**Background**

A spraying contractor treats fields that are too wet or too steep for a tractor. It runs its own fleet and pays for its own repairs. It needs a battery-powered six-rotor drone that sprays crops, travels in a van between fields and is refilled many times a day.

**Goals**

- Carry 16 L (16 kg) of liquid per flight.
- Weigh no more than 20 kg with battery and empty tank, and no more than 36 kg at take-off.
- Spray up to 3.5 L/min over a swath of at least 5 m, from 2 m above the crop.
- Hover for at least 8 minutes on one battery, starting with a full tank.
- Fit, made ready for the road, into 1,300 x 1,200 x 700 mm. One person sets it up without tools.
- Let the crew refill the tank and change the battery without tools.
- Let the crew replace a damaged arm or leg in the field with hand tools.

**Constraints**

- 300 machines a year.
- A selling price of about 11,000 euros without battery.
- It must take the contractor's present battery: 44.4 V, 22 Ah, 5 kg, 186 x 212 x 66 mm, with a two-pole anti-spark plug.
- It must take standard flat fan spray tips with a 15 mm flange.
- It works in pesticide and fertiliser mist, dust and full sun, and is rinsed with a hose at low pressure.

# The design

**What the take-off mass asks of each rotor**

At 36 kg each rotor lifts 36 x 9.81 / 6 = 59 N in hover. I want more than twice that for gusts and for stopping a full tank. Each motor therefore gives 155 N for short spells, so 930 N in all, and that load sizes the arms.

**Aluminium, and what it weighs**

Carbon plates, tubes and moulded arm roots would be the light answer. Aluminium costs less to buy and to replace, and the price aim decides for it: 6061 sheet and tube, 7075 legs and skids, and cast A356 roots.

The mass suffers. Body 5.2, outer arms 5.7, rotors 2.9, gear 1.3, tank 1.7, spray system 1.1 and battery 5 kg make about 23 kg by estimate. A full tank then means 39 kg and 64 N per rotor, so I size the motors for that.

**Propellers that just miss each other**

The rotors stand 825 mm from the centre and from each neighbour. Large slow propellers save battery, so the blades reach 400 mm and leave 25 mm between neighbouring tips.

A direct-drive 100 rpm/V outrunner turns each one. Hover with a full tank needs about 2.5 N m at 2,650 rpm. The winding holds 0.095 N m/A x 30 A = 2.8 N m continuously, and 6 N m for short peaks. Full thrust needs 4,150 rpm, so 41.5 V before losses, and a bench run must show that the loaded 44.4 V pack still gives it. The lower of two 6901 bearings takes the thrust. The upper slides on a wave spring.

The craft needs 3,600 blades a year, which pays for moulds in glass-filled nylon. At full thrust a blade pulls an estimated 2.6 kN. Beside its brass bush that is 2,600 / 156 mm² = 17 MPa. The notch, fatigue and creep there, in warm damp nylon, still need a permitted stress and a spin test. Straps above and below put each blade bolt in double shear.

**Arms that fold downwards**

With an upright pin the arms would swing sideways, and the whole lifting moment would pass through the pin and its lugs, where any play lets the arm shake. I lay the pin across the arm, 32 mm below its axis. Thrust then closes the joint. Hover gives 64 N x 0.359 m = 23 N m and full thrust 56 N m, which presses the upper faces together with about 1 kN.

The pin is 472 mm above the floor. The arm reaches 359 + 45 = 404 mm beyond it, so it hangs clear of the ground.

A screwed collar would need several turns on six joints, with threads open to dried spray. I use a quarter-turn lever. Its cam moves a striker 0.4 mm against disc springs and stops 15 degrees past dead centre. The springs hold 455 N, against 1.4 kg x 9.81 x 0.3 m / 44 mm = 94 N from the arm's weight. The lever needs under 2 N m by estimate. Cam and striker are hardened 420 stainless steel.

**From arm to body**

Each root is an investment casting, 45 mm square at the body and 40 mm round at the hinge. Four posts are bolted between two 2 mm plates that stand 52 mm apart. Full thrust gives 155 N x 0.693 m = 107 N m there, so the plates take 2.1 kN as a pull and a push.

The root's weakest plain section is where the 1.5 mm wall becomes round: 66 N m / 1,683 mm³ = 39 MPa. The clamp's edge may reach 50 MPa by estimate, against a yield of 90 MPa as cast. That leaves out fatigue, so a root must be load-cycled between rest and this peak, since each landing unloads it. The 40 x 1 mm outer tube sees 46.3 N m / 1,165 mm³ = 40 MPa.

Plates are laser-cut, and hinges and pods are milled. The two body shells are moulded in ASA, which bears sunlight.

**The tank hangs between the legs**

A tank inside the body would push the plates apart and bury the filler. I hang it under the body from four brackets clamped to the legs, so the liquid's 400 N at 2.5 g goes up the legs into the bottom plate. The filler stands on a nose in front of the canopy.

Rotational moulding suits 300 closed polyethylene tanks a year, because its tool is cheap. The threaded necks are turned and spin-welded on. Inserts sit in closed welded bosses, so no screw hole opens into the liquid.

The battery lies on a deck on the tank. It slides in from behind and is held by two hook-and-loop straps.

**Spraying from the arms**

A separate boom would add mass and another thing to fold. Four nozzles hang under the middle and rear motors, the outer two 1.65 m apart. With 110 degree fans 2 m over the crop the edges lie 1.65 + 2 x 2 x tan 55° = 7.4 m apart, before the rotors' downwash changes it.

A bought diaphragm pump rated at 4 L/min feeds four tips of 1 L/min each at 3 bar, through a flow meter. A rubber root lets a struck rod bend. The rods also fold at a friction knuckle, and the two middle ones must be folded to pass over the landing gear.

**Leads through a moving joint**

Hover draws about 115 A. The battery's leads run to a board between the plates, which has a keyed socket for each arm. Each arm's leads cross the hinge in a stiff 9.2 mm sleeve, gripped in the outer half. Folding draws about 35 mm through a rubber liner, out of 60 mm of slack in the root. Spray hoses run outside, under the arms.

**Assembly and repair**

The legs and skids form two side frames, with the tank between them. The bottom plate with roots, board and lower shell is screwed on top. Each arm is built aside, pushed onto its root and clamped. Top plate, electronics, canopy, spray lines and propellers follow.

To change an arm, the crew takes off the canopy and hatch, unplugs the leads, frees the hose and undoes the inner hinge's three screws. Legs are clamped and cross-bolted, never glued.

A cracked arm root lifts out once the top plate is off. A closed belly would hide its four lower screws and make this a workshop job, so the shell has an 11 mm way out under each 9.5 mm screw head. Rubber plugs shut 22 of these, and the belly cover shuts the last two. The cover's own screws stand 14 mm from those two, because within 8 mm their bosses would block the heads. The antenna masts are glued to the two side roots, so spares for these come with collar, mast and antenna.

**Checked against the brief**

- Payload, 16 L: not shown in volume. About 16.8 L to the brim is an estimate only 5% over, so the tank's inner volume must be worked out, and the tank enlarged if it falls short.
- Empty mass, 20 kg: missed, at about 23 kg. About 3 kg must go, at a higher price: carbon takes some 40% off about 4 kg of plates, tubes and roots, so 1.6 kg, and a weighed parts list must find the rest.
- Take-off mass, 36 kg: missed with a full tank, at about 39 kg. The motors bear it by estimate, at 2.5 of 2.8 N m, which a hover in summer heat must confirm. But within the limit the tank takes only 13 L. The same 3 kg cure it.
- Flow of 3.5 L/min and swath of 5 m: to be tested. The ratings and the fan geometry allow both.
- Hover, 8 minutes: to be tested. Using 80% of the battery, 0.8 x 22 Ah / 115 A gives 9 minutes, before the blades are shortened.
- Folded size: met, at about 1,160 x 1,050 x 630 mm against 1,300 x 1,200 x 700 mm.
- Setting up, refilling and battery change without tools: met. Levers, caps, straps and plug all work by hand. Whether one person can lift out the 18 kg without battery is to be tried.
- Field repair with hand tools: met for legs, and for arms from the hinge outward. To be tested for a cracked arm root: the 9.5 mm heads of its lower screws pass the belly's 11 mm openings, and a trial change with the top plate off must prove the rest.
- Battery and spray tips: met in size. The tray takes the 186 x 212 mm pack, and the nozzle cap's 15.2 mm seat the 15 mm flange. The contractor must still say whether its plug is a QS10, as drawn, and whether its pack gives 380 A at full thrust.
- Spray, dust, sun and rinsing: to be tested. Anodised metal, ASA, EPDM, potted controllers and drained pods serve it.
- Price: not costed. A priced parts list must be set against the 11,000 euros. Aluminium instead of carbon, laser-cut plates and the rotationally moulded tank serve it, but shedding the 3 kg takes back part of that.
- Volume, 300 a year: the processes are chosen for it.

Some weak spots remain. The 25 mm tip gap leaves little room for bent arms. Blades that touch could drop the craft on someone, so trials with bent arms must set a shorter blade, which costs hover time and peak thrust. The fold stop bears only about 25 N m, so an arm must be lowered by hand and not dropped. A hinge cracked that way could fail in flight, so its pin needs a friction brake that holds the arm's 1.4 kg x 9.81 x 0.3 m = 4.1 N m. Its discs and springs, and the room for them, are still to be worked out. Nothing on the craft holds the folded blades, so a hook-and-loop strap from the kit ties each pair to its arm on the road. It isn't in the parts list yet. The battery plug is the only hard isolator, and it can stay in while the crew refills between the front rotors. A pull-out key by the filler must block any start during refilling, yet never stop a motor in flight. A switch that liquid can't bridge, and a lock in the flight controller that lets go in flight, are still to be worked out.

The model below doesn't have the shorter blades, the brake, the key or the saving of 3 kg yet. These four hold up its release.

design.py (build123d, millimetres) builds the pieces and their assembly, and ends with product, the parts list, where each made piece names the folder of its shop programs. Its other words: bodies: what moves as one, the first standing still; joins: how the copies of a body hold; joints: a tree, each at 0 in the pose drawn; stops: copies that meet at the end of a range; followers: pushed along until they touch; springs: their two ends; cables: drawn only; order: each copy with the way it comes from, and how far; show: about six seconds of the product at work; carries: the load of its use; yearly: how many are made in a year; spec: the ratings, loads, sizes and flows of such a product; drives: what moves each axis; tools: tool points with their payload; balances: it walks, flies, swims or balances; tolerances: datums, sizes and fits that matter, by piece. Part 1 of 4:

FILE: design.py
"""Six-rotor 16 L crop spraying drone. The nose points to -y; the arms fold down."""

import math
from collections import defaultdict, namedtuple
from functools import cache

from build123d import *


# ---------------------------------------------------------------- sizes
ARM_Z = 504  # arm axes over the floor; heights on body, arms and rotors count from here
ROTOR_R = 825
ARMS = (0, 60, 120, 180, 240, 300)
SPRAYING = (0, 60, 120, 180)  # the middle and rear arms carry nozzles
GAPS = tuple(a + 30 for a in ARMS)
PITCHES = {3: 0.5, 4: 0.7, 5: 0.8, 6: 1.0, 9.73: 0.907}

# Shells
SHELL_WALL = 2
SHELL_AT_ARM, SHELL_AT_GAP = 190, 183  # from the centre to the twelve sides, at the seam
CANOPY_DRAFT, BELLY_DRAFT = 4, 3
SPINE = (61, 193, 127)  # half width; half length and height of its ellipse
SHOULDER = (200, 126, 49)  # the same where the shoulder runs out
FLANK_X, FLANK_Z, FLANK_R, FLANK_LEAN = 146, 52, 294, 20  # the scoop behind each cheek
CHEEK_TOP = ((100, -160, 45), (187, 0, 43), (146, 0, 58))
CHEEK_BEVEL = ((101, -158, 47), (130, -143, 27), (188, -40, 23))
CANOPY_BLEND, CANOPY_CREASES = 5, ((61, 0, 127), (132, 0, 89), (0, 180, 46), (157, 90, 27))  # a point on each: spine, shoulder, brow and cheek
CANOPY_VALLEY = (139, 69, 48)  # a point where scoop and cheek meet
SHELL_FILLET = 1.5  # in that valley, and inside the belly's floor and knee, against cracks
BELLY_Z, BELLY_KNEE, BELLY_CHAMFER = -41, -31, 14
LAP, LAP_STEP, LAP_PLAY = 9, 1, 0.1  # the half lap that sheds rain at the seam
NOTCH, NOTCH_R = 50, 9.5
CANOPY_SCREW_X, CANOPY_SCREW_Z = 38, 4.5
GROMMET_HOLE = 10  # a lead's plug passes it, before the split grommet goes in
ROOT_EXIT = 11  # in the belly under each lower root screw, whose head is 9.5 wide

# Centre frame
PLATE_T, PLATE_Z = 2, 26  # the plates' inner faces lie at +-PLATE_Z
LOBE_R, LOBE_HALF = 172, 36
TOP_WAIST, BOTTOM_WAIST = 150, 168
HATCH = 80  # from the centre to the hatch's six sides
PILLAR_R = 84
BOARD_SIDE, BOARD_T, BOARD_POST = 68, 2.4, 8
BOARD_HOLES = [(62 * math.cos(math.radians(a)), 62 * math.sin(math.radians(a))) for a in GAPS]
ARM_SOCKET_R, XT90_PIN, XT90_HOLE = 54, 5.5, 6.2
BATTERY_PADS, BATTERY_PAD_HOLE = [(0, -12.5), (0, 12.5)], 8.2
MAIN_LEAD_D, MAIN_LEAD_Z = 10, -34.5  # the battery's two leads run between belly cover and bottom plate
MAIN_LUG, MAIN_LUG_BARREL, LOCK_WASHER_T = (14, 2, 27), (9, 13), 1.6  # the palm's width, thickness and reach; the barrel's diameter and length
TERMINAL_Z, TERMINAL_TAP = MAIN_LEAD_Z + MAIN_LUG_BARREL[0] / 2, 10
LEAD_GUARD, LEAD_GUARD_X = (80, 40, 1), -80
SIGNAL_PLUG, PUMP_PLUG, SENSE_PLUG, BUS_PLUG = (57, 18), (-9, -37), (4, 37), (28, 0)
MODULE_R, PAD_T = 125, 1
MAIN_SOCKET_AT, MAIN_POLE, MAIN_SOCKET_EAR, MAIN_FLANGE = (-130, 0), 9.5, 26, (23, 61, 2.5)
SOCKET_BRACKET, SOCKET_BRACKET_SCREW = (24, 8), 9
FEED_WAY, COVER_END, COVER_SCREW_X = (12, 21), 22, (-86, -5)  # where the belly's opening ends, and its half width; the screws stand clear of the root's

# Arm root, collar and tube
ROOT, ROOT_CORNER, TUBE, TUBE_WALL = 45, 7, 40, 1  # hinge and pod clamp a standard 40 mm tube
ROOT_START, ROOT_SQUARE_END, ROOT_ROUND_START = 92, 232, 400
ROOT_WALL, ROOT_END_WALL, ROOT_SEAT = 1.5, 3, 416  # the hinge pries on the thick end with 50 MPa at full thrust and 18 in hover
ROOT_POST_X, ROOT_POST_Y, ROOT_POST_R = (100, 164), 25.5, 5  # four posts stand between the plates
CLAMP_GAP = 0.5  # each half of the pod's clamp stands off by this
COLLAR_X, COLLAR_SIZE, COLLAR_GRIP = (182, 185, 190.3, 193.5, 197), 56, 1
FIT = 0.1  # a tube's play in its clamp

# Folding joint
HINGE_R = 474
SLEEVE, SLEEVE_L, SLEEVE_WEB = 45, 52, 16
LOOM_BORE, LOOM_Z, LOOM_D, LOOM_STIFF = 37, -8, 9.2, (-90, 30)  # the loom's stiff sleeve: its diameter and its ends
LOOM_COIL_R = 12  # of the slack in root and tube
LOOM_GRIP_X, LOOM_GRIP_HOLE, LOOM_GRIP_HEAD, LOOM_GRIP_TAIL = 13.5, (15.9, 14.3), (18.9, 16.7, 8), 12  # strain relief bushing for a 9.2 mm cord, and the wall that it snaps into
HINGE_LINER = (LOOM_BORE + 0.5, 1.5, 12)  # diameter, wall and length
PIN_X, PIN_Z, PIN_D, BUSH_D = -8, -32, 8, 10
LUG_HALF, LUG_R, EAR_GAP, EAR_END, EAR_WEB = 14, 8, 15.1, 16, 5
FACE_RELIEF, FOLD_STOP = 0.3, 5  # the knuckle's running clearance, and the land at the web's end that meets its heel
PINCH_X, PINCH_Y, PINCH_L, PINCH_OUT, PINCH_TOP = 47, 26, 10, 30, 6
SLIT, SLIT_SAW, SLIT_AT = 1, 40, (38, 36)
KEEPER_X = 30
LATCH_X, LATCH_BOSS, LATCH_Z, CAM_BUSH_L = 10, 16, (24.3, 35), 10
CAM_D, CAM_Z, CAM_COLLAR, CAM_SHAFT, CAM_FLATS = 12, 17, 1.5, 8, 6
CAM_LOBE, CAM_THROW, CAM_PAST, CAM_CHORD = 7, 2.5, 15, 2  # shut, the lobe lies this many degrees past dead centre
CAM_POCKET, CAM_POCKET_Z = (13.5, 6.6), 16.5  # length and half width
STRIKER_AT, STRIKER_D, STRIKER_L, STRIKER_THREAD, STRIKER_GUIDE = (-2.5, 12), 6, 25, 10, (7, 11)  # at y and z; its guide's diameter and length
STRIKER_TOE, STRIKER_SEAT, STRIKER_BOSS = (8, 3.5, 9.5), 4.5, 13  # width, thickness and reach; the floor that it rests on when the latch is open
STRIKER_X = LATCH_X - CAM_LOBE / 2 - CAM_THROW * math.cos(math.radians(CAM_PAST))
LATCH_DRAW, LATCH_RISE = STRIKER_SEAT - STRIKER_X, STRIKER_X - LATCH_X + CAM_LOBE / 2 + CAM_THROW
LATCH_DISCS, LATCH_SPRING_L = 5, 4.25  # 215 N open and 455 N shut, against 95 N of the arm's weight; the nut sets it
LEVER_L, LEVER_T, LEVER_HUB, LEVER_TURN = 36, 4, 13, 90
PLUNGER_D, PLUNGER_L, PLUNGER_BALL, PLUNGER_STROKE = 5, 12, 3, 0.9
DETENT_GAP, DETENT_DEPTH, DETENT_TOP = 0.2, 0.6, 42
WAVE_T, WAVE_GAP = 0.5, 0.7
FOLD = 90

# Motor pod; x counts from the rotor's axis
POD_R, POD_WALL, POD_Z = 45, 2, (-15, 12)
POD_SCREW_R, POD_BOSS_R, POD_PILOT_R = 40.3, 3.8, 36.4
SADDLE_X, SADDLE_R, SADDLE_HALF = (-94, -52, -46), 22.5, 29
POD_CAP_X, POD_CAP_L, POD_CAP_EAR, POD_CAP_SPOT, SADDLE_SCREW = (-87, -60), 14, 5, 6, 25  # two bands clamp the tube
SADDLE_SCREWS = [(x, y) for x in POD_CAP_X for y in (-SADDLE_SCREW, SADDLE_SCREW)]
POD_LOOM_BORE, POD_LOOM_Z, POD_RELIEF = 20, -2, (34, -48)  # the hollow behind the tube's end: diameter and floor
LOOM_SLEEVE = (POD_LOOM_BORE + 0.5, 2, 7)  # diameter, wall and length
LAMP_X, LAMP_D, LAMP_H, LAMP_STEM, LAMP_SEAT_X = -59, 22, 9, (5, 5), -71  # the stem takes its lead into the tube
LID_Z, LID_STEP_R, LID_FLOOR, LID_ROOM_R, LID_PAD_R, LID_PAD_Z = -22, 42, -20, 40.5, 18, -16.5
DRAIN_D, DRAIN_R = 3, 38.5
ESC_SIZE, ESC_X = (52, 36, 14), 4  # the speed controller lies inside
SUPPLY_PLUG, SUPPLY_PLUG_AT = (7, 14), (4.5, 9)  # diameter and length; y and z on the controller's end
PHASE_PLUG, PHASE_PLUG_X = (20, 7.5, 4), 16  # on its top

# Motor: 8120 outrunner, 36 slots and 42 magnets, inside
CARRIER_Z, STATOR_Z, TOWER_R, TOWER_Z = 16, (19.5, 39.5), 16, 36
STATOR_R, STATOR_SLOTS, STATOR_SCREW_R, STATOR_SEAT_R = 40.5, 36, 20.5, 24
PHASE_X, PHASE_D, PHASE_PITCH, PHASE_SLOT, PHASE_FLANGE, PHASE_BEAD, PHASE_GRIP = -29.5, 3, 4, 6, (8.4, 2.5), (7.2, 0.8), 0.3  # the leads, and their grommet's slot, flange and bead
BELL_Z, RING_BORE, MAGNETS, MAGNET_T = (17, 43, 45), 42.9, 42, 1.9
SHAFT_D, SHAFT_HEAD, SHAFT_END, SHAFT_BORE, SHAFT_TIP = 12, (16, 2.5), 9, 7, (6, 56)
BEARING_D, BEARING_W, BEARING_Z = 24, 6, (12, 30)  # ball bearing 6901
BEARING_SEAT_R, FLOATING_SEAT_R = BEARING_D / 2 - 0.008, BEARING_D / 2 + 0.005  # N7 below, H7 above
PRELOAD_GAP = 1.2  # for the wave spring under the upper bearing
BELL_BOSS_R, BELL_BOSS_Z, HUB_SCREW_R = 19, 38, 14
VENTS, VENT_R, VENT_W, VENT_ARC = 6, 31, 8, 28

# Propeller
PIVOT_R, POST_R, POST_Z, HUB_T, STRAP_T = 38, 10, 60, 4, 2.5
PIVOT_D, PIVOT_L, SLIP_T, PIVOT_WASHER_T = 8, 20, 1.6, 1.6
PIVOT_POSITION = 0.03  # the zone of the bolts' holes in hub and straps, so that any strap fits any hub
BLADE_ROOT_R, BLADE_ROOT_T = 18, 6  # at full thrust a blade pulls 2.6 kN: 17 MPa beside its bush, and 27 MPa on it
BLADE_BOSS_D, BLADE_BOSS_T = 18, 8
BLADE_BUSH, BLADE_BUSH_GROOVE = (12, 8.1), (11, 2.4)  # outside and bore; the groove that keys it
BLADE_Z = POST_Z + STRAP_T + SLIP_T + BLADE_BOSS_T / 2
UPPER_STRAP_Z = BLADE_Z + BLADE_BOSS_T / 2 + WAVE_T
PIVOT_Z = UPPER_STRAP_Z + STRAP_T + PIVOT_WASHER_T - PIVOT_L  # the bolt's shoulder is sunk into the post
# Radius, leading edge, chord, pitch angle, thickness, edge thickness. The twist is that of an 11 inch pitch.
BLADE_ROWS = [(PIVOT_R + BLADE_ROOT_R, 15, 30, 0, BLADE_ROOT_T, BLADE_ROOT_T), (68, 15.2, 32, 4, 5.8, 4.2), (90, 16, 50, 15, 5.2, 1.4), (112, 18, 68, 19, 4.4, 1),
              (138, 19, 73, 18, 4.1, 1), (180, 18, 67, 14, 3.8, 1), (250, 16, 55, 10, 3.3, 1), (330, 14, 41, 8, 2.7, 1),
              (380, 12, 31, 7, 2.2, 1), (400, 8, 24, 6, 1.8, 1)]
TIP_RUN, TIP_RISE = 35, 7  # the tips turn up
BLADE_CAMBER, BLADE_SECTIONS = 0.035, 32
BLADE_FOLD, BLADE_RANGE = 90, (-137, 152)  # side by side; and until a blade meets the lower strap, or the other blade

# Nozzle drop
DROP_FLANGE, DROP_FLANGE_T, DROP_SCREW_R = 36, 3, 14.5
KNUCKLE_D, KNUCKLE_Z, KNUCKLE_LUG, DROP_FOLD = 20, -33.5, 5.2, 45  # a friction knuckle lets the rod fold toward the body
KNUCKLE_PIN, KNUCKLE_PIN_L, KNUCKLE_WASHER_T = 6, 10, 1.6
KNUCKLE_SPRING_L = KNUCKLE_PIN_L - KNUCKLE_WASHER_T - KNUCKLE_LUG
BOOT_D, BOOT_BORE, BOOT_TOP, BOOT_END = 22, 14, -45, -126
SPIGOT_D, SPIGOT_L, SPIGOT_BORE = 14.6, 20, 10
SPIGOT_GROOVE_D, SPIGOT_GROOVES = 13, ((3, 7), (9, 13))  # counted from the shoulder
FERRULE_L, FERRULE_T = 14, 0.6
LANCE_D, LANCE_END, LANCE_BORE, LANCE_PORT_Z, G18 = 17, -221, 6, -149, 9.73  # the nozzle body screws into a G1/8 port
LANCE_SEAT, LANCE_SEAT_D = 7.2, 10  # the spot face that the fitting's washer seals on
LANCE_BEND = 30  # the rubber boot gives in a collision
NOZZLE_END, TIP_FLANGE, TIP_D, TIP_END, TIP_GASKET = -48, (15, 2), 10, -66, (15, 7, 3)  # a standard round spray tip; counted from the lance's end
TIP_Z = NOZZLE_END - 0.8 * TIP_GASKET[2]

# Landing gear; s counts up a leg from the skid's axis
TRACK, SPLAY, LEG_Y = 292, 20, 68
LEG_D, LEG_WALL, SKID_WALL, LEG_L = 20, 1, 1.5, 465  # sockets, tees and brackets take a standard 20 mm tube
SKID_HALF, FOAM_D, FOAM_BORE, FOAM_START = 237, 36, 19.4, 84
SKID_Z, FOAM_L = FOAM_D / 2, SKID_HALF - FOAM_START + 3
BARREL, BARREL_CORNER = 26, 9
SOCKET_L, SOCKET_FLOOR, SOCKET_STUB, SOCKET_BOLT = 42, 10, 16, 29
SOCKET_HALF, SOCKET_FLANGE, SOCKET_SCREWS = 23, 6, [(x, y) for x in (-7, 9) for y in (-18, 18)]
TEE_HALF, TEE_TOP, TEE_BOLT, TEE_SLOT = 15, 34, 26, 4.4
LEG_SEAL_T, LEG_SEAL_GRIP, LEG_SEAL_SQUEEZE = 8, 1, 3  # on the barrel, and in the window
BRACE_Z, BRACE_T, BRACE_S, BRACE_HALF = 86, 2, (36, 110), 89  # the cross tube stands low, so that the outlet cap comes off
SADDLE_S, LEG_SADDLE_T, LEG_SADDLE_SCREW, LEG_RING_R = (44, 102), 8, 15, 13.5
BRACKET_S, BRACKET_H, BRACKET_FOOT, BRACKET_SCREW = 326, 20, (-26, -21), 21
SIN, COS = math.sin(math.radians(SPLAY)), math.cos(math.radians(SPLAY))
LEG_TOP = (ARM_Z - PLATE_Z - PLATE_T - SKID_Z) / COS
LEG_FOOT = LEG_TOP - SOCKET_FLOOR - LEG_L
BRACE_X = TRACK - (BRACE_Z - SKID_Z) * SIN / COS + LEG_D / 2 / COS
BRACE_SOCKET_S = (TRACK - BRACE_X) * SIN + (BRACE_Z - SKID_Z) * COS

# Tank; heights count from the floor
TANK_WALL, TANK_EDGE, TANK_OFF_LEG = 3, 8, 20
TANK_TOP, TANK_WAIST, SUMP_Z, SUMP_Y = 365, 290, 143, -14


def tank_side(z):
    """The tank's upper sides run parallel to the legs."""
    return TRACK - (z - SKID_Z) * SIN / COS - TANK_OFF_LEG / COS


# Height, half width, front, rear, corner
TANK_ROWS = [(SUMP_Z, 44, -58, 32, 12), (175, 95, -105, 100, 25), (224, 150, -132, 165, 30), (TANK_WAIST, tank_side(TANK_WAIST), -149, 208, 38),
             (TANK_TOP, tank_side(TANK_TOP), -148, 190, 32)]
FLUTES, FLUTE_TOP, FLUTE_DEPTH, FLUTE_FLARE = ((-72, -6), (26, 118)), 276, 9, 12  # two stiffen each side, under the brackets
LEVELS, TICK_X, TICK = (206, 233, 273, 305, 344), (76, 96), (2, 0.5)  # marks at 2, 4, 8, 12 and 16 L; their width and depth
NOSE_HALF, NOSE_FRONT, NOSE_CHIN = 64, ((-301, 358), (-274, 298)), ((-262, 300), (-243, 246))
FILLER_AT, FILLER_TILT, NECK_D, NECK_FOOT, NECK_BORE, NECK_PITCH = (0, -238, 384), 10, 120, 6, 90, 4  # M120 x 4
NECK_MOUTH, NECK_LEAD = 102, 2.5  # the bore over the strainer's seat, and the chamfer that starts the thread
CAP_GUIDE = (121, 5)  # the plain mouth that centres the cap before its thread bites
FILLER_HOLE, OUTLET_HOLE = 95, 30
CAP_D, CAP_Z, CAP_WALL, CAP_SKIRT, CAP_DISH, CAP_RIBS = 134, (10, 34), 3, 2.5, (92, 4), 36
GASKET_T, FOAM_SQUEEZE, RUBBER_SQUEEZE = 2, 0.6, 0.4  # 30% at the filler and 20% at the outlet
NECK_H, STRAINER_SEAT = CAP_Z[1] - CAP_WALL - GASKET_T + FOAM_SQUEEZE, 10
OUTLET_D, OUTLET_L, OUTLET_BORE, OUTLET_PITCH, OUTLET_CAP_D, OUTLET_CAP_L = 44, 14, 24, 2, 54, 17  # M44 x 2
SPOUT_D, SPOUT_L, SPOUT_FLANGE, SPOUT_BORE, SPOUT_FLOOR, OUTLET_LIP = 34, 21, (41, 3), 14, 2, 3
VENT_HOLE, VENT_X, VENT_VALVE_D, VENT_STEM = 1.8, 4, 14, 2.5  # the valve under the filler cap's two vents
DECK_Z, DECK_HALF, DECK_Y = 338, 117, (-120, 260)  # the deck is open to the rear, where water runs off and the pack slides out
DECK_SCREWS = [(x, y) for x in (-101, 101) for y in (-40, 40)]
TRAY_HALF, STRAP_Y, STRAP_W, WEBBING_T = 108, 75, 20, 2
TRAY_SPACER = 5  # room for the straps, and for water to run off
BATTERY = (186, 212, 66)  # a 12S 22 Ah pack
TRAY_FOAM = (180, 40, 2)  # non-slip strips under the pack
PUMP_AT, PUMP_TILT, PUMP_BACK, PUMP_PORT, PUMP_EAR = (0, -113, 66), 13, 30, 48, (44, 72)
PUMP_PLATE_T, PUMP_PLATE_SCREWS = 2.5, [(x, z) for x in (-15, 15) for z in (130, 153)]
METER_AT, METER_SCREWS = (-88, 246), (-12, 12)
SMALL_INSERT, LARGE_INSERT = (4, 8, 10), (6, 13, 14)  # thread, diameter and length
BOSS_WALL, BOSS_CONE = 2.5, 2  # each blind insert comes moulded into a polyethylene boss, which is spin-welded flush into the wall
BARB = 0.04  # ribs and contacts are drawn as fitted, this much over their hole

# Antennas
MAST_X, MAST_Y, MAST_D, MAST_L = 217, 14, 6, 64
ANTENNA_D, MAST_FOOT_T, DISH_H, DISH_LEAD = 55, 7, 9, 19
ANTENNA_SOCKET = (6, 5)  # diameter and depth


# ---------------------------------------------------------------- modelling helpers
X, Y, Z = Vector(1, 0, 0), Vector(0, 1, 0), Vector(0, 0, 1)
SIDE = Plane((0, 0, 0), x_dir=X, z_dir=-Y)  # sketches in x and z
Bore = namedtuple("Bore", "at way d depth kind sink", defaults=["drill", 0])  # kind: drill, ream or tap; sink: a countersink's diameter


def polar(r, angle):
    return r * math.cos(math.radians(angle)), r * math.sin(math.radians(angle))


def turn(point, angle):
    c, s = polar(1, angle)
    return (point[0] * c - point[1] * s, point[0] * s + point[1] * c, *point[2:])


def both_sides(half):
    """Completes an outline that is symmetric about its second axis."""
    return [*half, *[(-p[0], *p[1:]) for p in reversed(half) if p[0]]]


def outline(corners):
    """A sketch through corners (u, v), or (u, v, radius) where one is rounded."""
    points, spans = [Vector(*c[:2]) for c in corners], []
    for k, (p, c) in enumerate(zip(points, corners)):
        if len(c) < 3:
            spans.append((p,))
            continue
        a, b = (points[k - 1] - p).normalized(), (points[(k + 1) % len(points)] - p).normalized()
        half = math.acos(a.dot(b)) / 2
        leg = c[2] / math.tan(half)
        spans.append((p + a * leg, p + (a + b).normalized() * (c[2] / math.sin(half) - c[2]), p + b * leg))
    edges = []
    for span, after in zip(spans, spans[1:] + spans[:1]):
        if len(span) == 3:
            edges.append(Edge.make_three_point_arc(*span))
        if (after[0] - span[-1]).length > 1e-6:
            edges.append(Edge.make_line(span[-1], after[0]))
    face = Face(Wire(edges))
    return face if face.normal_at().Z > 0 else -face


def box_outline(u0, u1, v0, v1, radius=0):
    return outline([(u, v, radius) if radius else (u, v) for u, v in ((u0, v0), (u1, v0), (u1, v1), (u0, v1))])


def square(size, radius=0):
    return box_outline(-size / 2, size / 2, -size / 2, size / 2, radius)


def disc(d, u=0, v=0):
    return Face(Wire.make_circle(d / 2, Plane((u, v, 0))))


def prism(sketch, start, end, plane=Plane.XY, mode=Mode.ADD):
    """Extrudes a sketch between two offsets from its plane."""
    return extrude(plane.offset(start) * sketch, end - start, dir=plane.z_dir, mode=mode)


def turned(profile, plane=Plane.XY, mode=Mode.ADD):
    """Revolves corners (r, z) about the plane's normal."""
    return revolve(plane.location * SIDE.location * outline(profile), Axis(plane.origin, plane.z_dir), mode=mode)


def drilled(bore):
    """Diameter and depth of the drilled hole, and the depth that tap or reamer goes to."""
    if bore.kind == "tap":
        pitch = PITCHES[bore.d]
        return round((bore.d - pitch) * 20) / 20, bore.depth + 4 * pitch, bore.depth + 2 * pitch
    if bore.kind == "ream":
        return round(bore.d - 0.2, 1), bore.depth + 1.2, bore.depth + 0.5
    return bore.d, bore.depth + 0.5, bore.depth + 0.5


def drill(bores):
    """Cuts holes as the tools leave them, with the drill's point."""
    tools = []
    for bore in bores:
        pilot, deep, full = drilled(bore)
        step = [(pilot / 2, full), (pilot / 2, deep)] if pilot < bore.d else []
        mouth = [(bore.sink / 2, 0), (bore.d / 2, (bore.sink - bore.d) / 2)] if bore.sink else [(bore.d / 2, 0)]
        profile = [(0, 0), *mouth, (bore.d / 2, full), *step, (0, deep + 0.18 * pilot)]
        tools.append(turned(profile, Plane(bore.at, z_dir=bore.way), Mode.PRIVATE))
    add(tools, mode=Mode.SUBTRACT)


def cut_by(planes, inset=0.0):
    """Keeps what lies behind each plane, moved in by inset."""
    for plane in planes:
        split(bisect_by=plane.offset(-inset), keep=Keep.BOTTOM)


def eased(rows, count):
    """Rows at even steps of their first value, on curves that never overshoot the given ones."""
    rates = [[(v - u) / (b[0] - a[0]) for u, v in zip(a, b)] for a, b in zip(rows, rows[1:])]
    slopes = [rates[0], *([2 * p * q / (p + q) if p * q > 0 else 0 for p, q in zip(a, b)] for a, b in zip(rates, rates[1:])), rates[-1]]
    out = []
    for i in range(count):
        x = rows[0][0] + (rows[-1][0] - rows[0][0]) * i / (count - 1)
        k = max(j for j in range(len(rows) - 1) if rows[j][0] <= x)
        h = rows[k + 1][0] - rows[k][0]
        t = (x - rows[k][0]) / h
        out.append([(1 + 2 * t) * (1 - t) ** 2 * a + t * (1 - t) ** 2 * h * p + t * t * (3 - 2 * t) * b + t * t * (t - 1) * h * q
                    for a, b, p, q in zip(rows[k], rows[k + 1], slopes[k], slopes[k + 1])])
    return out


# ---------------------------------------------------------------- shells
def twelve_sides(at_arm, at_gap, z):
    half = (at_gap - at_arm * math.cos(math.radians(30))) * 2
    return Pos(0, 0, z) * outline([turn((at_arm, v), a) for a in ARMS for v in (-half, half)])


def shell_ring(inset, z, draft):
    """The shells' outline at height z."""
    lean = inset + abs(z) * math.tan(math.radians(draft))
    return twelve_sides(SHELL_AT_ARM - lean, SHELL_AT_GAP - lean, z)


def facet(points, sx, sy):
    a, b, c = (Vector(x * sx, y * sy, z) for x, y, z in points)
    normal = (b - a).cross(c - a)
    return Plane(a, z_dir=normal if normal.Z > 0 else -normal)


@cache
def canopy_form(inset=0.0):
    """The canopy as a solid: an arched spine, sloping shoulders, and a bevelled cheek under a scoop at each side."""
    corners = [(sx, sy) for sx in (-1, 1) for sy in (-1, 1)]
    with BuildPart() as cheeks:
        Box(500, 500, 300)
        cut_by([facet(points, *c) for points in (CHEEK_TOP, CHEEK_BEVEL) for c in corners], inset)
    lean = math.tan(math.radians(FLANK_LEAN))
    radius = FLANK_R - inset * math.hypot(1, lean)
    with BuildPart() as scoop:
        prism(box_outline(70, 230, -220, 220), 10, 140)
        turned([(0, 0), (radius + FLANK_Z * lean, 0), (radius + (FLANK_Z - 150) * lean, 150), (0, 150)], Plane((FLANK_X - FLANK_R, 0, 0)), Mode.SUBTRACT)
        add(cheeks.part, mode=Mode.SUBTRACT)
        if not inset:  # the valley is a notch on the outside only
            x, y, z = CANOPY_VALLEY
            fillet([scoop.edges().sort_by_distance((x, s * y, z))[0] for s in (-1, 1)], SHELL_FILLET)
    arches = [(SPINE[0] - inset / 4, SPINE[1] - inset, SPINE[2] - inset), (SHOULDER[0], SHOULDER[1] - inset * 1.1, SHOULDER[2] - inset * 1.15)]
    arches = [(-x, a, b) for x, a, b in reversed(arches)] + arches
    with BuildPart() as form:
        loft([Plane.YZ.offset(x) * Face(Wire([Edge.make_ellipse(a, b, start_angle=0, end_angle=180), Edge.make_line((-a, 0), (a, 0))])) for x, a, b in arches], ruled=True)
        loft([shell_ring(inset, z, CANOPY_DRAFT) for z in (0, 140)], ruled=True, mode=Mode.INTERSECT)
        add([scoop.part, Rot(0, 0, 180) * scoop.part], mode=Mode.SUBTRACT)
        creases = dict.fromkeys((x * sx, y * sy, z) for x, y, z in CANOPY_CREASES for sx, sy in corners)
        fillet([form.edges().sort_by_distance(at)[0] for at in creases], CANOPY_BLEND - inset)
    return form.part


def arm_notches(way):
    """Openings for the collars, drafted toward the seam; way is 1 above it and -1 below."""
    half = NOTCH / 2
    notch = outline(both_sides([(half + 0.4, -way * 12), (half - 0.2, way * half, NOTCH_R)]))
    return [Rot(0, 0, a) * prism(notch, SHELL_AT_ARM - 10, SHELL_AT_ARM + 6, Plane.YZ, Mode.PRIVATE) for a in ARMS]


def canopy_screws(d, depth):
    reach = SHELL_AT_GAP - CANOPY_SCREW_Z * math.tan(math.radians(CANOPY_DRAFT))
    return [Bore((x, s * (reach + 1), CANOPY_SCREW_Z), Vector(0, -s * math.cos(math.radians(CANOPY_DRAFT)), -math.sin(math.radians(CANOPY_DRAFT))), d, depth)
            for s in (-1, 1) for x in (-CANOPY_SCREW_X, CANOPY_SCREW_X)]


@cache
def canopy_room():
    with BuildPart() as room:
        add(canopy_form(SHELL_WALL))
        loft([shell_ring(LAP_STEP, z, CANOPY_DRAFT) for z in (0, LAP + 0.3)], ruled=True)
    return room.part


def make_canopy():
    with BuildPart() as canopy:
        add(canopy_form())
        add(canopy_room(), mode=Mode.SUBTRACT)
        add(arm_notches(1), mode=Mode.SUBTRACT)
        drill(canopy_screws(3.2, 3))
    return canopy.part


LEG_SEATS = [(sx * (TRACK - LEG_TOP * SIN), sy * LEG_Y) for sx in (-1, 1) for sy in (-1, 1)]
SHELL_BOSSES = [(x, y) for x in (-20, 20) for y in (-150, 150)] + [(x, y) for x in (-55, 55) for y in (-55, 55)]
MAIN_SOCKET_SCREWS = [(MAIN_SOCKET_AT[0], s * MAIN_SOCKET_EAR) for s in (-1, 1)]
COVER_SCREWS = [(x, y) for x in COVER_SCREW_X for _, y in MAIN_SOCKET_SCREWS]
ANTENNA_WAYS = [(-150, 33), (150, 33)]
BELLY_GROMMETS = [(16, -124), (-16, -124), *ANTENNA_WAYS]  # pump, flow meter and antenna leads
BELLY_FLOOR = BELLY_Z + SHELL_WALL


def tapered(sketch, z0, z1, draft=1.0, mode=Mode.ADD):
    """Extrudes from z0 to z1, narrowing by the draft."""
    return extrude(Pos(0, 0, z0) * (sketch if z1 > z0 else -sketch), abs(z1 - z0), taper=draft, mode=mode)


@cache
def belly_form():
    """The lower shell as a solid, with the tongue of the lap."""
    with BuildPart() as form:
        loft([shell_ring(BELLY_CHAMFER, BELLY_Z, BELLY_DRAFT), shell_ring(0, BELLY_KNEE, BELLY_DRAFT), shell_ring(0, 0, BELLY_DRAFT)], ruled=True)
        loft([shell_ring(LAP_STEP + LAP_PLAY, z, CANOPY_DRAFT) for z in (0, LAP)], ruled=True)
    return form.part


@cache
def belly_room():
    wall = SHELL_WALL + 0.9
    with BuildPart() as room:
        loft([shell_ring(BELLY_CHAMFER + 1, BELLY_FLOOR, BELLY_DRAFT), shell_ring(wall - 0.6, BELLY_KNEE + 1.2, BELLY_DRAFT), shell_ring(wall, 0, 0), shell_ring(wall - 0.2, LAP + 1, 0)], ruled=True)
        floor, _, knee, *_ = room.edges().group_by(Axis.Z)
        fillet(floor + knee, SHELL_FILLET)
        for x in (-CANOPY_SCREW_X, CANOPY_SCREW_X):  # ribs that the canopy's screws bite into
            for s in (-1, 1):
                loft([Pos(x, s * (SHELL_AT_GAP - 1), z) * box_outline(-w, w, -d, d) for z, w, d in ((BELLY_FLOOR, 3.3, 10.5), (LAP + 1, 2.85, 10))], mode=Mode.SUBTRACT)
        for at in SHELL_BOSSES:
            with Locations((*at, BELLY_FLOOR)):
                Cone(3.4, 3.1, -PLATE_Z - PLATE_T - BELLY_FLOOR, align=(Align.CENTER, Align.CENTER, Align.MIN), mode=Mode.SUBTRACT)
                Cone(1.1, 1.2, -PLATE_Z - PLATE_T - BELLY_FLOOR, align=(Align.CENTER, Align.CENTER, Align.MIN))
        for at in COVER_SCREWS:
            tapered(disc(6.6, *at), BELLY_FLOOR, BELLY_FLOOR + 5, 2, Mode.SUBTRACT)
    return room.part


def leg_window(grip=0):
    """The opening that a leg's socket passes, about the middle of its flange; x points outward."""
    inner, outer, half = -15 - grip, 23 + grip, SOCKET_HALF + 1 + grip
    return outline([(inner, -half, 1.5), (outer, -half, 8), (outer, half, 8), (inner, half, 1.5)])


def belly_openings():
    """Windows for the leg sockets and the battery's feed, and holes for grommets and screws."""
    windows = [Pos(x, y) * Rot(0, 0, 0 if x > 0 else 180) * leg_window() for x, y in LEG_SEATS]
    feed = box_outline(MAIN_SOCKET_AT[0] - QS10[1] / 2 - 0.5, FEED_WAY[0], -FEED_WAY[1], FEED_WAY[1], 2)
    x, y, r = -ROOT_POST_X[0], ROOT_POST_Y, ROOT_EXIT / 2
    slot = box_outline(x - r, x + r, -y - r, y + r, 5)  # two of the root screws leave under the belly cover
    holes = [feed, slot, *[disc(ROOT_EXIT, *at) for at in ROOT_EXITS], *[disc(GROMMET_HOLE, *at) for at in BELLY_GROMMETS], *[disc(3.4, *at) for at in MAIN_SOCKET_SCREWS]]
    pins = [tapered(disc(2.4, *at), BELLY_Z - 0.5, BELLY_FLOOR + 5.5, 0.5, Mode.PRIVATE) for at in COVER_SCREWS]
    return [tapered(s, BELLY_Z - 0.5, BELLY_FLOOR + high, 1, Mode.PRIVATE) for shapes, high in ((windows, 6), (holes, 0.5)) for s in shapes] + pins


def make_lower_shell():
    with BuildPart() as shell:
        add(belly_form())
        add(belly_room(), mode=Mode.SUBTRACT)
        add(arm_notches(-1) + belly_openings(), mode=Mode.SUBTRACT)
        drill(canopy_screws(2.3, 12.5))
    return shell.part


# ---------------------------------------------------------------- arm root and blades
def root_section(x, size, radius):
    """Four sides and four corners, so that a square lofts into a round."""
    radius = min(radius, size / 2 - 0.15)
    return Plane.YZ.offset(x) * square(size, radius)


def root_blend(inset):
    """Sections from the square to the round."""
    rows, square_size, round_size, corner = [], ROOT - 2 * inset, TUBE + 0.1 - 2 * inset, ROOT_CORNER - inset
    for k in range(9):
        t = k / 8
        e = t * t * (3 - 2 * t)
        rows.append(root_section(ROOT_SQUARE_END + (ROOT_ROUND_START - ROOT_SQUARE_END) * t, square_size + (round_size - square_size) * e, corner + (round_size / 2 - corner) * e))
    return rows


ROOT_END = HINGE_R - SLEEVE_WEB
ROOT_POSTS = [(x, y) for x in ROOT_POST_X for y in (-ROOT_POST_Y, ROOT_POST_Y)]
ROOT_POST_HOLES = [Bore((*p, s * PLATE_Z), Z * -s, 5, 10, "tap") for p in ROOT_POSTS for s in (-1, 1)]
ROOT_KEEPER_HOLE = Bore((HINGE_R - KEEPER_X, 0, TUBE / 2), -Z, 3.2, 4)


@cache
def root_form(stock=0.0):
    """The root as a solid; stock is what the casting has to spare on its posts and its round end."""
    r, side = ROOT_POST_R, ROOT / 2
    post = outline(both_sides([(r + 1.5, side - 2 - ROOT_POST_Y), (r + 1.5, side - ROOT_POST_Y), (r, side - ROOT_POST_Y, 1.5), (r, r, r)]))
    with BuildPart() as form:
        prism(square(ROOT, ROOT_CORNER), ROOT_START, ROOT_SQUARE_END, Plane.YZ)
        loft(root_blend(0))
        prism(disc(TUBE), ROOT_ROUND_START, ROOT_SEAT, Plane.YZ)
        prism(disc(TUBE + 2 * stock), ROOT_SEAT, ROOT_END + stock, Plane.YZ)
        for x, y in ROOT_POSTS:
            prism(Pos(x, y) * Rot(0, 0, 0 if y > 0 else 180) * post, -PLATE_Z - stock, PLATE_Z + stock)
    return form.part


@cache
def root_room():
    """The hollow, which a core leaves by the square end."""
    with BuildPart() as room:
        prism(square(ROOT - 2 * ROOT_WALL, ROOT_CORNER - ROOT_WALL), ROOT_START, ROOT_SQUARE_END, Plane.YZ)
        loft(root_blend(ROOT_WALL))
        wide, narrow = TUBE / 2 - ROOT_WALL, TUBE / 2 - ROOT_END_WALL
        turned([(0, ROOT_ROUND_START), (wide, ROOT_ROUND_START), (narrow, ROOT_SEAT - 2), (narrow, ROOT_END + 5), (0, ROOT_END + 5)], Plane.YZ)
    return room.part


def make_arm_root():
    """Its posts are bolted to both plates, which take the arm's bending moment as a pull and a push."""
    with BuildPart() as root:
        add(root_form())
        add(root_room(), mode=Mode.SUBTRACT)
        drill([*ROOT_POST_HOLES, ROOT_KEEPER_HOLE])
    return root.part


def make_root_collar(bore=True):
    """Two ribs take the shells' walls between them."""
    with BuildPart() as collar:
        for x0, x1, size in zip(COLLAR_X, COLLAR_X[1:], (COLLAR_SIZE, NOTCH + 0.4, COLLAR_SIZE, ROOT + 4)):
            prism(square(size, ROOT_CORNER + (size - ROOT) / 2), x0, x1, Plane.YZ)
        if bore:
            prism(square(ROOT - COLLAR_GRIP, ROOT_CORNER - COLLAR_GRIP / 2), COLLAR_X[0], COLLAR_X[-1], Plane.YZ, Mode.SUBTRACT)
    return collar.part


def blade_line(row, side):
    """Points from the leading to the trailing edge: side 1 on top, -1 beneath, 0 on the camber line."""
    radius, lead, chord, angle, thick, edge = row
    camber = BLADE_CAMBER * chord * (1 - (edge - 1) / (BLADE_ROOT_T - 1))
    rise = math.tan(math.radians(angle))
    lift = TIP_RISE * max(0, 1 - (BLADE_ROWS[-1][0] - radius) / TIP_RUN) ** 2
    points = []
    for u in (0, 0.06, 0.16, 0.3, 0.5, 0.7, 0.86, 1):
        full = (u / 0.3) ** 0.6 * ((1 - u) / 0.7) ** 1.4 if u < 0.3 else 1 - ((u - 0.3) / 0.7) ** 1.7
        z = lift + (lead / 2 - u * chord) * rise + 4 * camber * u * (1 - u) + side * (edge + (thick - edge) * full) / 2
        points.append(Vector(radius - PIVOT_R, lead - u * chord, z))
    return points


def blade_curve(points):
    return Edge.make_spline(points, parameters=[0, 0.08, 0.18, 0.31, 0.5, 0.7, 0.86, 1])


def blade_section(row):
    top, under = blade_line(row, 1), blade_line(row, -1)
    return Face(Wire([blade_curve(top), Edge.make_line(top[-1], under[-1]), blade_curve(under), Edge.make_line(under[0], top[0])]))


def make_blade_bush():
    """Knurled, and moulded into the blade's eye."""
    (outside, bore), (groove, width) = BLADE_BUSH, BLADE_BUSH_GROOVE
    with BuildPart() as bush:
        prism(disc(outside) - disc(bore), -BLADE_BOSS_T / 2, BLADE_BOSS_T / 2)
        prism(disc(2 * outside) - disc(groove), -width / 2, width / 2, mode=Mode.SUBTRACT)
    return bush.part


@cache
def blade_form():
    neck = BLADE_ROWS[0]
    with BuildPart() as form:
        loft([blade_section(row) for row in eased(BLADE_ROWS, BLADE_SECTIONS)])
        with BuildSketch() as eye:
            Circle(BLADE_ROOT_R)
            Rectangle(neck[0] - PIVOT_R, neck[2], align=(Align.MIN, Align.CENTER))
            fillet(eye.vertices().filter_by(lambda v: 1 < v.X < BLADE_ROOT_R - 1), 12)
        extrude(amount=BLADE_ROOT_T / 2, both=True)
        prism(disc(BLADE_BOSS_D), -BLADE_BOSS_T / 2, BLADE_BOSS_T / 2)
    return form.part


@cache
def make_blade_ccw():
    with BuildPart() as part:
        add(blade_form())
        add(make_blade_bush(), mode=Mode.SUBTRACT)
        prism(disc(BLADE_BUSH[1] + 1), -BLADE_BOSS_T, BLADE_BOSS_T, mode=Mode.SUBTRACT)
    return part.part


def make_blade_cw():
    """The mirrored blade, for the three rotors that turn the other way"""
    with BuildPart() as part:
        add(make_blade_ccw().mirror(Plane.XZ))
    return part.part


# ---------------------------------------------------------------- tank
GEAR = [Rot(0, 0, a) * Pos(TRACK, 0, SKID_Z) * Rot(0, -SPLAY, 0) for a in (0, 180)]  # x out, y along the skid, z up the legs
FILLER = Pos(FILLER_AT) * Rot(FILLER_TILT, 0, 0)
OUTLET = Pos(0, SUMP_Y, SUMP_Z)
PUMP = Pos(PUMP_AT) * Rot(PUMP_TILT, 0, 0)
PUMP_PAD = PUMP_BACK + PUMP_PLATE_T


def on_slope(lower, upper, x, z):
    """A place on a front face through two (y, z), its z axis pointing out."""
    y = lower[0] + (upper[0] - lower[0]) * (z - lower[1]) / (upper[1] - lower[1])
    return Plane((x, y, z), x_dir=X, z_dir=(0, lower[1] - upper[1], upper[0] - lower[0])).location


METER = on_slope(*[(row[2], row[0]) for row in TANK_ROWS[2:4]], *METER_AT)
# Seats of the inserts, z pointing out of the wall
BRACKET_SEATS = [g * Pos(BRACKET_FOOT[0], s * (LEG_Y - BRACKET_SCREW), BRACKET_S) * Rot(0, 90, 0) for g in GEAR for s in (-1, 1)]
DECK_SEATS = [Pos(x, y, DECK_Z) for x, y in DECK_SCREWS]
PUMP_SEATS = [PUMP * Pos(x, PUMP_PAD, z) * Rot(90, 0, 0) for x, z in PUMP_PLATE_SCREWS]
METER_SEATS = [METER * Pos(x, 0, 0) for x in METER_SCREWS]
RADAR_SEATS = [on_slope(*NOSE_CHIN[::-1], x, 266) for x in (-39, 39)]
SMALL_SEATS = DECK_SEATS + PUMP_SEATS + METER_SEATS + RADAR_SEATS
TANK_BOSSES = [(BRACKET_SEATS, LARGE_INSERT), (SMALL_SEATS, SMALL_INSERT)]


def axis_of(place, way=Z):
    return (place * Pos(way)).position - place.position


TANK_HOLES = [Bore(seat.position, -axis_of(seat), d, TANK_WALL + 1) for seat, d in ((FILLER * Pos(0, 0, NECK_FOOT), FILLER_HOLE), (OUTLET * Rot(180, 0, 0), OUTLET_HOLE))]
TANK_HOLES += [Bore(seat.position, -axis_of(seat), d + 2 * BOSS_WALL, TANK_WALL + 1, sink=d + 2 * (BOSS_WALL + BOSS_CONE)) for seats, (_, d, _) in TANK_BOSSES for seat in seats]


def rounded(solid, radius, inset):
    """A convex solid with all its edges rounded, and its faces moved in by inset."""
    with BuildPart() as core:
        add(solid)
        cut_by([Plane(face) for face in solid.faces()], radius)
    return core.part.solid().offset_3d([], radius - inset, kind=Kind.ARC)


def octagon(z, half, front, rear, corner):
    return Pos(0, 0, z) * outline(both_sides([(half - corner, front), (half, front + corner), (half, rear - corner), (half - corner, rear)]))


def hull_of(*sections):
    return ConvexPolyhedron([tuple(v) for s in sections for v in s.vertices()], mode=Mode.PRIVATE).solid()


def flute(side, front, rear):
    """A scoop in the tank's side that runs out downward."""
    (z0, half0, *_), (z1, half1, *_) = TANK_ROWS[2:4]
    sections = []
    for z in (FLUTE_TOP, TANK_ROWS[1][0]):
        floor, flare = half0 + (half1 - half0) * (z - z0) / (z1 - z0) - FLUTE_DEPTH, (FLUTE_TOP - z) * math.tan(math.radians(FLUTE_FLARE))
        sections.append(Pos(0, 0, z) * box_outline(*sorted((side * floor, side * (floor + 40))), front - flare, rear + flare))
    return hull_of(*sections)


@cache
def tank_form(inset=0.0):
    """The closed tank as it leaves the mould, or with inset the room inside it."""
    (y1, z1), (y0, z0) = NOSE_FRONT
    (c1, h1), (c0, h0) = NOSE_CHIN
    with BuildPart() as nose:
        add(rounded(hull_of(octagon(z0, NOSE_HALF - 1, y0, -90, 18), octagon(z1, NOSE_HALF, y1, -90, 18)), TANK_EDGE + 4, inset))
        add(rounded(hull_of(octagon(h0, NOSE_HALF - 4, c0, -95, 6), octagon(h1 + 20, NOSE_HALF - 3, c1 + (c1 - c0) * 20 / (h1 - h0), -95, 6)), TANK_EDGE, inset))

    def blend(radius):
        """Rounds the hollow edges that the last body has made."""
        if radius + inset:
            fillet(form.edges(Select.NEW), radius + inset)

    def recess(shape):
        add(shape, mode=Mode.SUBTRACT)
        fillet(form.edges(Select.NEW), 6 - inset)

    with BuildPart() as form:
        add(rounded(hull_of(*[octagon(*row) for row in TANK_ROWS]), TANK_EDGE, inset))
        add(nose.part)
        blend(3)
        top = NECK_FOOT - inset
        neck = turned([(0, -60), (NECK_D / 2 - inset, -60), (NECK_D / 2 - inset, top, 6 - inset), (0, top)], Plane(FILLER), Mode.PRIVATE)
        add(neck.solid().split(Plane.XY.offset(z1 - 15)))
        blend(0)
        deck = hull_of(Pos(0, 0, DECK_Z) * box_outline(-DECK_HALF, DECK_HALF, *DECK_Y), Pos(0, 0, DECK_Z + 60) * box_outline(-DECK_HALF - 4, DECK_HALF + 4, DECK_Y[0] - 13, DECK_Y[1] + 4))
        recess(rounded(deck, 6, -inset))
        pad = prism(box_outline(-42, 42, PUMP_PAD - 40, PUMP_PAD), 90, 170, mode=Mode.PRIVATE).solid()
        recess(PUMP * rounded(pad, TANK_EDGE, -inset))
        floor = BRACKET_FOOT[0]
        pocket = rounded(prism(box_outline(floor, floor + 40, -38, 38), BRACKET_S - 25, BRACKET_S + 90, mode=Mode.PRIVATE).solid(), 14, -inset)
        recess([g * Pos(0, s * (LEG_Y - 9), 0) * pocket for g in GEAR for s in (-1, 1)])
        recess([rounded(flute(s, *ends), TANK_EDGE, -inset) for s in (-1, 1) for ends in FLUTES])
    return form.part


def level_ticks():
    """Grooves in the front wall, beside the nose."""
    fronts, (width, depth) = [(row[2], row[0]) for row in TANK_ROWS], TICK
    places = [on_slope(lower, upper, 0, z) for z in LEVELS for lower, upper in zip(fronts, fronts[1:]) if lower[1] < z < upper[1]]
    return [prism(box_outline(*TICK_X, -width / 2, width / 2), -depth, 1, Plane(at), Mode.PRIVATE) for at in places]

def make_tank():
    """Necks and closed bosses are welded into all of its holes."""
    with BuildPart() as tank:
        add(tank_form())
        add([tank_form(TANK_WALL), *level_ticks()], mode=Mode.SUBTRACT)
        drill(TANK_HOLES)
    return tank.part


# The two threaded necks are turned and spin-welded to the tank, not moulded with it
CAP_THREAD = (CAP_Z[0] + CAP_GUIDE[1], CAP_Z[1] - CAP_WALL - 1.75 * NECK_PITCH)  # it runs out in a relief
FILLER_NECK = [(NECK_D / 2 - NECK_LEAD, NECK_H), (NECK_D / 2, NECK_H - NECK_LEAD), (NECK_D / 2, NECK_FOOT)]
FILLER_NECK_FOOT = [(FILLER_HOLE / 2 - 0.1, NECK_FOOT - TANK_WALL), (FILLER_HOLE / 2 - 0.1, NECK_FOOT), FILLER_NECK[-1]]
FILLER_NECK_BORE = [(NECK_MOUTH / 2, NECK_H), (NECK_MOUTH / 2, STRAINER_SEAT), (NECK_BORE / 2, STRAINER_SEAT), (NECK_BORE / 2, NECK_FOOT - TANK_WALL)]
OUTLET_FLANGE, OUTLET_RELIEF = (52, 2), (41, 3)
OUTLET_NECK = [(OUTLET_D / 2 - 1, -OUTLET_L), (OUTLET_D / 2, 1 - OUTLET_L), (OUTLET_D / 2, -OUTLET_FLANGE[1]), (OUTLET_FLANGE[0] / 2, -OUTLET_FLANGE[1]), (OUTLET_FLANGE[0] / 2, 0)]
OUTLET_NECK_FOOT = [(OUTLET_HOLE / 2 - 0.1, TANK_WALL), (OUTLET_HOLE / 2 - 0.1, 0), OUTLET_NECK[-1]]


def make_filler_neck():
    with BuildPart() as neck:
        turned([*FILLER_NECK, *FILLER_NECK_FOOT[1::-1], *FILLER_NECK_BORE[::-1]])
    return neck.part


def make_outlet_neck():
    with BuildPart() as neck:
        turned([(OUTLET_BORE / 2, -OUTLET_L), *OUTLET_NECK, *OUTLET_NECK_FOOT[1::-1], (OUTLET_BORE / 2, TANK_WALL)])
        prism(disc(OUTLET_D + 2) - disc(OUTLET_RELIEF[0]), -OUTLET_FLANGE[1] - OUTLET_RELIEF[1], -OUTLET_FLANGE[1], mode=Mode.SUBTRACT)
    return neck.part


def filler_cap_halves(mouth=NECK_D / 2, roof=NECK_D / 2):
    """The cap as a solid, and the room inside it, of these radii."""
    (z0, z1), rim, dish = CAP_Z, NECK_D / 2 + CAP_SKIRT, CAP_DISH[0] / 2
    floor = z1 - CAP_DISH[1]
    with BuildPart() as form:
        turned([(0, z0), (rim + 0.7, z0), (rim, z1, 2), (dish, z1, 2), (dish - 5, floor, 2), (0, floor)])
        rib = loft([Pos(0, 0, z) * outline([(rim - 1, -w), (tip, -w + 0.3, 0.8), (tip, w - 0.3, 0.8), (rim - 1, w)])
                    for z, w, tip in ((z0, 1.8, CAP_D / 2), (z1 - 4, 1.4, CAP_D / 2 - 1.2))], mode=Mode.PRIVATE)
        with PolarLocations(0, CAP_RIBS, start_angle=180 / CAP_RIBS):
            add(rib)
    with BuildPart() as room:
        guide = [(CAP_GUIDE[0] / 2 + 0.1, z0), (CAP_GUIDE[0] / 2, CAP_THREAD[0]), (mouth, CAP_THREAD[0])]
        turned([(0, z0), *guide, (roof, z1 - CAP_WALL), (dish + 1, z1 - CAP_WALL), (dish - 4, floor - CAP_WALL, 3), (0, floor - CAP_WALL)])
        for d, x in ((VENT_HOLE, -VENT_X), (VENT_STEM, 0), (VENT_HOLE, VENT_X)):
            tapered(disc(d, x, 0), floor - CAP_WALL, floor, 1)
    return form.part, room.part


def make_filler_cap():
    form, room = filler_cap_halves()
    with BuildPart() as cap:
        add(form)
        add(room, mode=Mode.SUBTRACT)
    return cap.part


def ring(outside, inside, height, start=0):
    with BuildPart() as part:
        with BuildSketch(Plane.XY.offset(start)):
            Circle(outside / 2)
            Circle(inside / 2, mode=Mode.SUBTRACT)
        extrude(amount=height)
    return part.part


FILLER_GASKET, OUTLET_GASKET = (NECK_D - 1, NECK_BORE + 4), (OUTLET_D - 1, 35)


def make_filler_gasket():
    return ring(*FILLER_GASKET, GASKET_T)


def make_outlet_gasket():
    return ring(*OUTLET_GASKET, GASKET_T)


# The outlet cap stands on z = 0, mouth up; the spout hangs from z = 0
GRIP_D, GRIP_L = 6, 11
OUTLET_THREAD = OUTLET_LIP + SPOUT_FLANGE[1] + GASKET_T - RUBBER_SQUEEZE
OUTLET_CAP_OUT = [(OUTLET_CAP_D / 2 - 2, 0), (OUTLET_CAP_D / 2, 2), (OUTLET_CAP_D / 2, OUTLET_CAP_L - 0.5), (OUTLET_CAP_D / 2 - 0.5, OUTLET_CAP_L)]
OUTLET_CAP_LIP = [(SPOUT_D / 2 + 0.2, OUTLET_LIP), (SPOUT_D / 2 + 0.2, 0)]
OUTLET_GRIPS = [polar(OUTLET_CAP_D / 2 + 1.5, a) for a in range(15, 360, 30)]
SPOUT = [(SPOUT_D / 2 - 1, -SPOUT_L), (SPOUT_D / 2, 1 - SPOUT_L), (SPOUT_D / 2, -SPOUT_FLANGE[1]), (SPOUT_FLANGE[0] / 2, -SPOUT_FLANGE[1]), (SPOUT_FLANGE[0] / 2, 0)]
SPOUT_PORT, SPOUT_SPOT_D = (SPOUT_D / 2 - 2, 0, -14), 16  # the spot face that the fitting's washer seals on
SPOUT_HOLES = [Bore(SPOUT_PORT, -X, G18, SPOUT_PORT[0] - SPOUT_BORE / 2 + 1, "tap")]


def make_outlet_cap():
    """A union nut: its lip draws the spout against the gasket, whichever way the spout points."""
    with BuildPart() as cap:
        turned([*OUTLET_CAP_OUT, (OUTLET_D / 2, OUTLET_CAP_L), (OUTLET_D / 2, OUTLET_LIP), *OUTLET_CAP_LIP])
        with BuildSketch(Plane.XY.offset(OUTLET_CAP_L - GRIP_L)):
            with Locations(*OUTLET_GRIPS):
                Circle(GRIP_D / 2)
        extrude(amount=GRIP_L, mode=Mode.SUBTRACT)
    return cap.part


def make_outlet_spout():
    floor = SPOUT_FLOOR - SPOUT_L
    with BuildPart() as spout:
        turned([(0, -SPOUT_L), *SPOUT, (SPOUT_BORE / 2, 0), (SPOUT_BORE / 2, floor), (0, floor)])
        prism(disc(SPOUT_SPOT_D, *SPOUT_PORT[1:]), SPOUT_PORT[0], SPOUT_D, Plane.YZ, Mode.SUBTRACT)
        drill(SPOUT_HOLES)
    return spout.part


# ---------------------------------------------------------------- plates
def plate(sketch, holes=(), windows=(), thickness=PLATE_T):
    """A flat piece with round holes (d, x, y) and windows."""
    with BuildPart() as part:
        with BuildSketch():
            add(sketch)
            for opening in [*(disc(*hole) for hole in holes), *windows]:
                add(opening, mode=Mode.SUBTRACT)
        extrude(amount=thickness)
    return part.part


def star(waist):
    """Six lobes at the arms, with straight waists between them."""
    corners = []
    for a in ARMS:
        corners += [turn((LOBE_R, v, 4), a) for v in (-LOBE_HALF, LOBE_HALF)] + [turn((waist, v, 10), a + 30) for v in (-34, 34)]
    return outline(corners)


def hexagon(side, radius):
    return outline([(*polar(side / math.cos(math.radians(30)), a), radius) for a in GAPS])


ROOT_SCREWS = [turn(p, a) for a in ARMS for p in ROOT_POSTS]
ROOT_EXITS = [p for p in ROOT_SCREWS if math.dist(p, (-ROOT_POST_X[0], 0)) > ROOT_POST_Y + 1]  # all but the two under the belly cover
PILLARS = [polar(PILLAR_R, a) for a in GAPS]
SOCKET_BASE = Rot(0, SPLAY, 0)  # the tube socket's flange, in the frame of its barrel
LEG_SOCKETS = [g * Pos(0, s * LEG_Y, LEG_TOP) for g in GEAR for s in (-1, 1)]
LEG_SOCKET_SCREWS = [tuple((at * SOCKET_BASE * Pos(*p)).position)[:2] for at in LEG_SOCKETS for p in SOCKET_SCREWS]
HATCH_SLOTS = [(0, 48), (0, -48)]
SOCKET_BRACKET_SCREWS = [(x + s * SOCKET_BRACKET_SCREW, y) for x, y in MAIN_SOCKET_SCREWS for s in (-1, 1)]
SOCKET_BRACKET_H = -PLATE_Z - PLATE_T - BELLY_FLOOR
SOCKET_BRACKET_HOLES = [Bore((n * SOCKET_BRACKET_SCREW, 0, SOCKET_BRACKET_H), -Z, 3, SOCKET_BRACKET_H, "tap") for n in (-1, 0, 1)]


def make_top_plate():
    holes = [(5.3, *p) for p in ROOT_SCREWS]
    windows = [Rot(0, 0, a) * box_outline(112, 152, -17, 17, 8) for a in ARMS]
    return plate(star(TOP_WAIST), holes, [hexagon(HATCH + 0.5, 10.5), *windows, *[disc(GROMMET_HOLE, *p) for p in ANTENNA_WAYS]])


def make_bottom_plate():
    holes = [(5.3, *p) for p in ROOT_SCREWS] + [(3.4, *p) for p in PILLARS + BOARD_HOLES + SHELL_BOSSES + LEG_SOCKET_SCREWS + SOCKET_BRACKET_SCREWS]
    windows = [Rot(0, 0, a) * box_outline(112, 152, -19, 19, 8) for a in ARMS]
    windows += [Rot(0, 0, a) * box_outline(96, 140, -28, 28, 8) for a in (90, 270)]
    windows += [Rot(0, 0, a) * box_outline(58, 92, -14, 14, 8) for a in ARMS if a % 180]  # none over the battery's leads
    return plate(star(BOTTOM_WAIST), holes, [*windows, disc(96), *[disc(GROMMET_HOLE, *p) for p in ANTENNA_WAYS]])


def make_socket_bracket():
    """Two of them take the battery plug's push and pull to the bottom plate."""
    length, width = SOCKET_BRACKET
    with BuildPart() as bracket:
        prism(box_outline(-length / 2, length / 2, -width / 2, width / 2), 0, SOCKET_BRACKET_H)
        drill(SOCKET_BRACKET_HOLES)
    return bracket.part


def make_belly_cover():
    """With it off, the battery's socket comes out from below with its leads and lugs."""
    start, half = MAIN_SOCKET_AT[0] + MAIN_FLANGE[0] / 2 + 0.3, ROOT_POST_Y + ROOT_EXIT / 2 + 3
    shape = outline([(start, -half, 2), (COVER_END, -half, 8), (COVER_END, half, 8), (start, half, 2)])
    return plate(shape, [(3.2, *p) for p in COVER_SCREWS], thickness=SHELL_WALL)


def make_hatch():
    slots = [Pos(p) * box_outline(-24, 24, -8, 8, 6) for p in HATCH_SLOTS] + [Pos(x, 0) * box_outline(-21, 21, -28, 28, 10) for x in (-44, 44)]
    return plate(hexagon(HATCH, 10), [(3.4, *p) for p in PILLARS], slots)


BOARD_CORNERS = [turn((BOARD_SIDE, v), a) for a in ARMS for v in (-28, 28)]


def make_power_board():
    leads = [(XT90_HOLE, *turn((ARM_SOCKET_R, v), a)) for a in ARMS for v in (-XT90_PIN, XT90_PIN)] + [(BATTERY_PAD_HOLE, *p) for p in BATTERY_PADS]
    return plate(outline(BOARD_CORNERS), [(3.2, *p) for p in BOARD_HOLES] + leads, thickness=BOARD_T)


def make_battery_tray():
    """The straps lie in the notches at its sides."""
    notch, low, high = BATTERY[0] / 2, STRAP_Y - STRAP_W / 2 - 2, STRAP_Y + STRAP_W / 2 + 2
    corner = [(TRAY_HALF, low, 8), (notch, low, 1.5), (notch, high, 1.5), (notch + 5, high, 2), (notch + 5, TRAY_HALF, 10)]
    windows = [Pos(x, y) * box_outline(-36, 36, -25, 25, 10) for x in (-43, 43) for y in (-30, 30)]
    return plate(outline(both_sides([(x, -y, r) for x, y, r in corner[::-1]] + corner)), [(4.5, *p) for p in DECK_SCREWS], windows)


def make_pump_bracket():
    half, z = PUMP_EAR
    shape = outline(both_sides([(half + 8, z - 9, 6), (half + 8, z + 9, 6), (23, z + 14, 8), (23, 160, 5)]))
    return plate(shape, [(4.5, *p) for p in PUMP_PLATE_SCREWS + [(-half, z), (half, z)]], thickness=PUMP_PLATE_T)


# ---------------------------------------------------------------- folding joint
FLAT = SLEEVE / 2
FACET = FLAT * math.tan(math.radians(22.5))
CROWN = [(FLAT, FACET), (FACET, FLAT)]  # the octagon's upper corners, as (y, z)
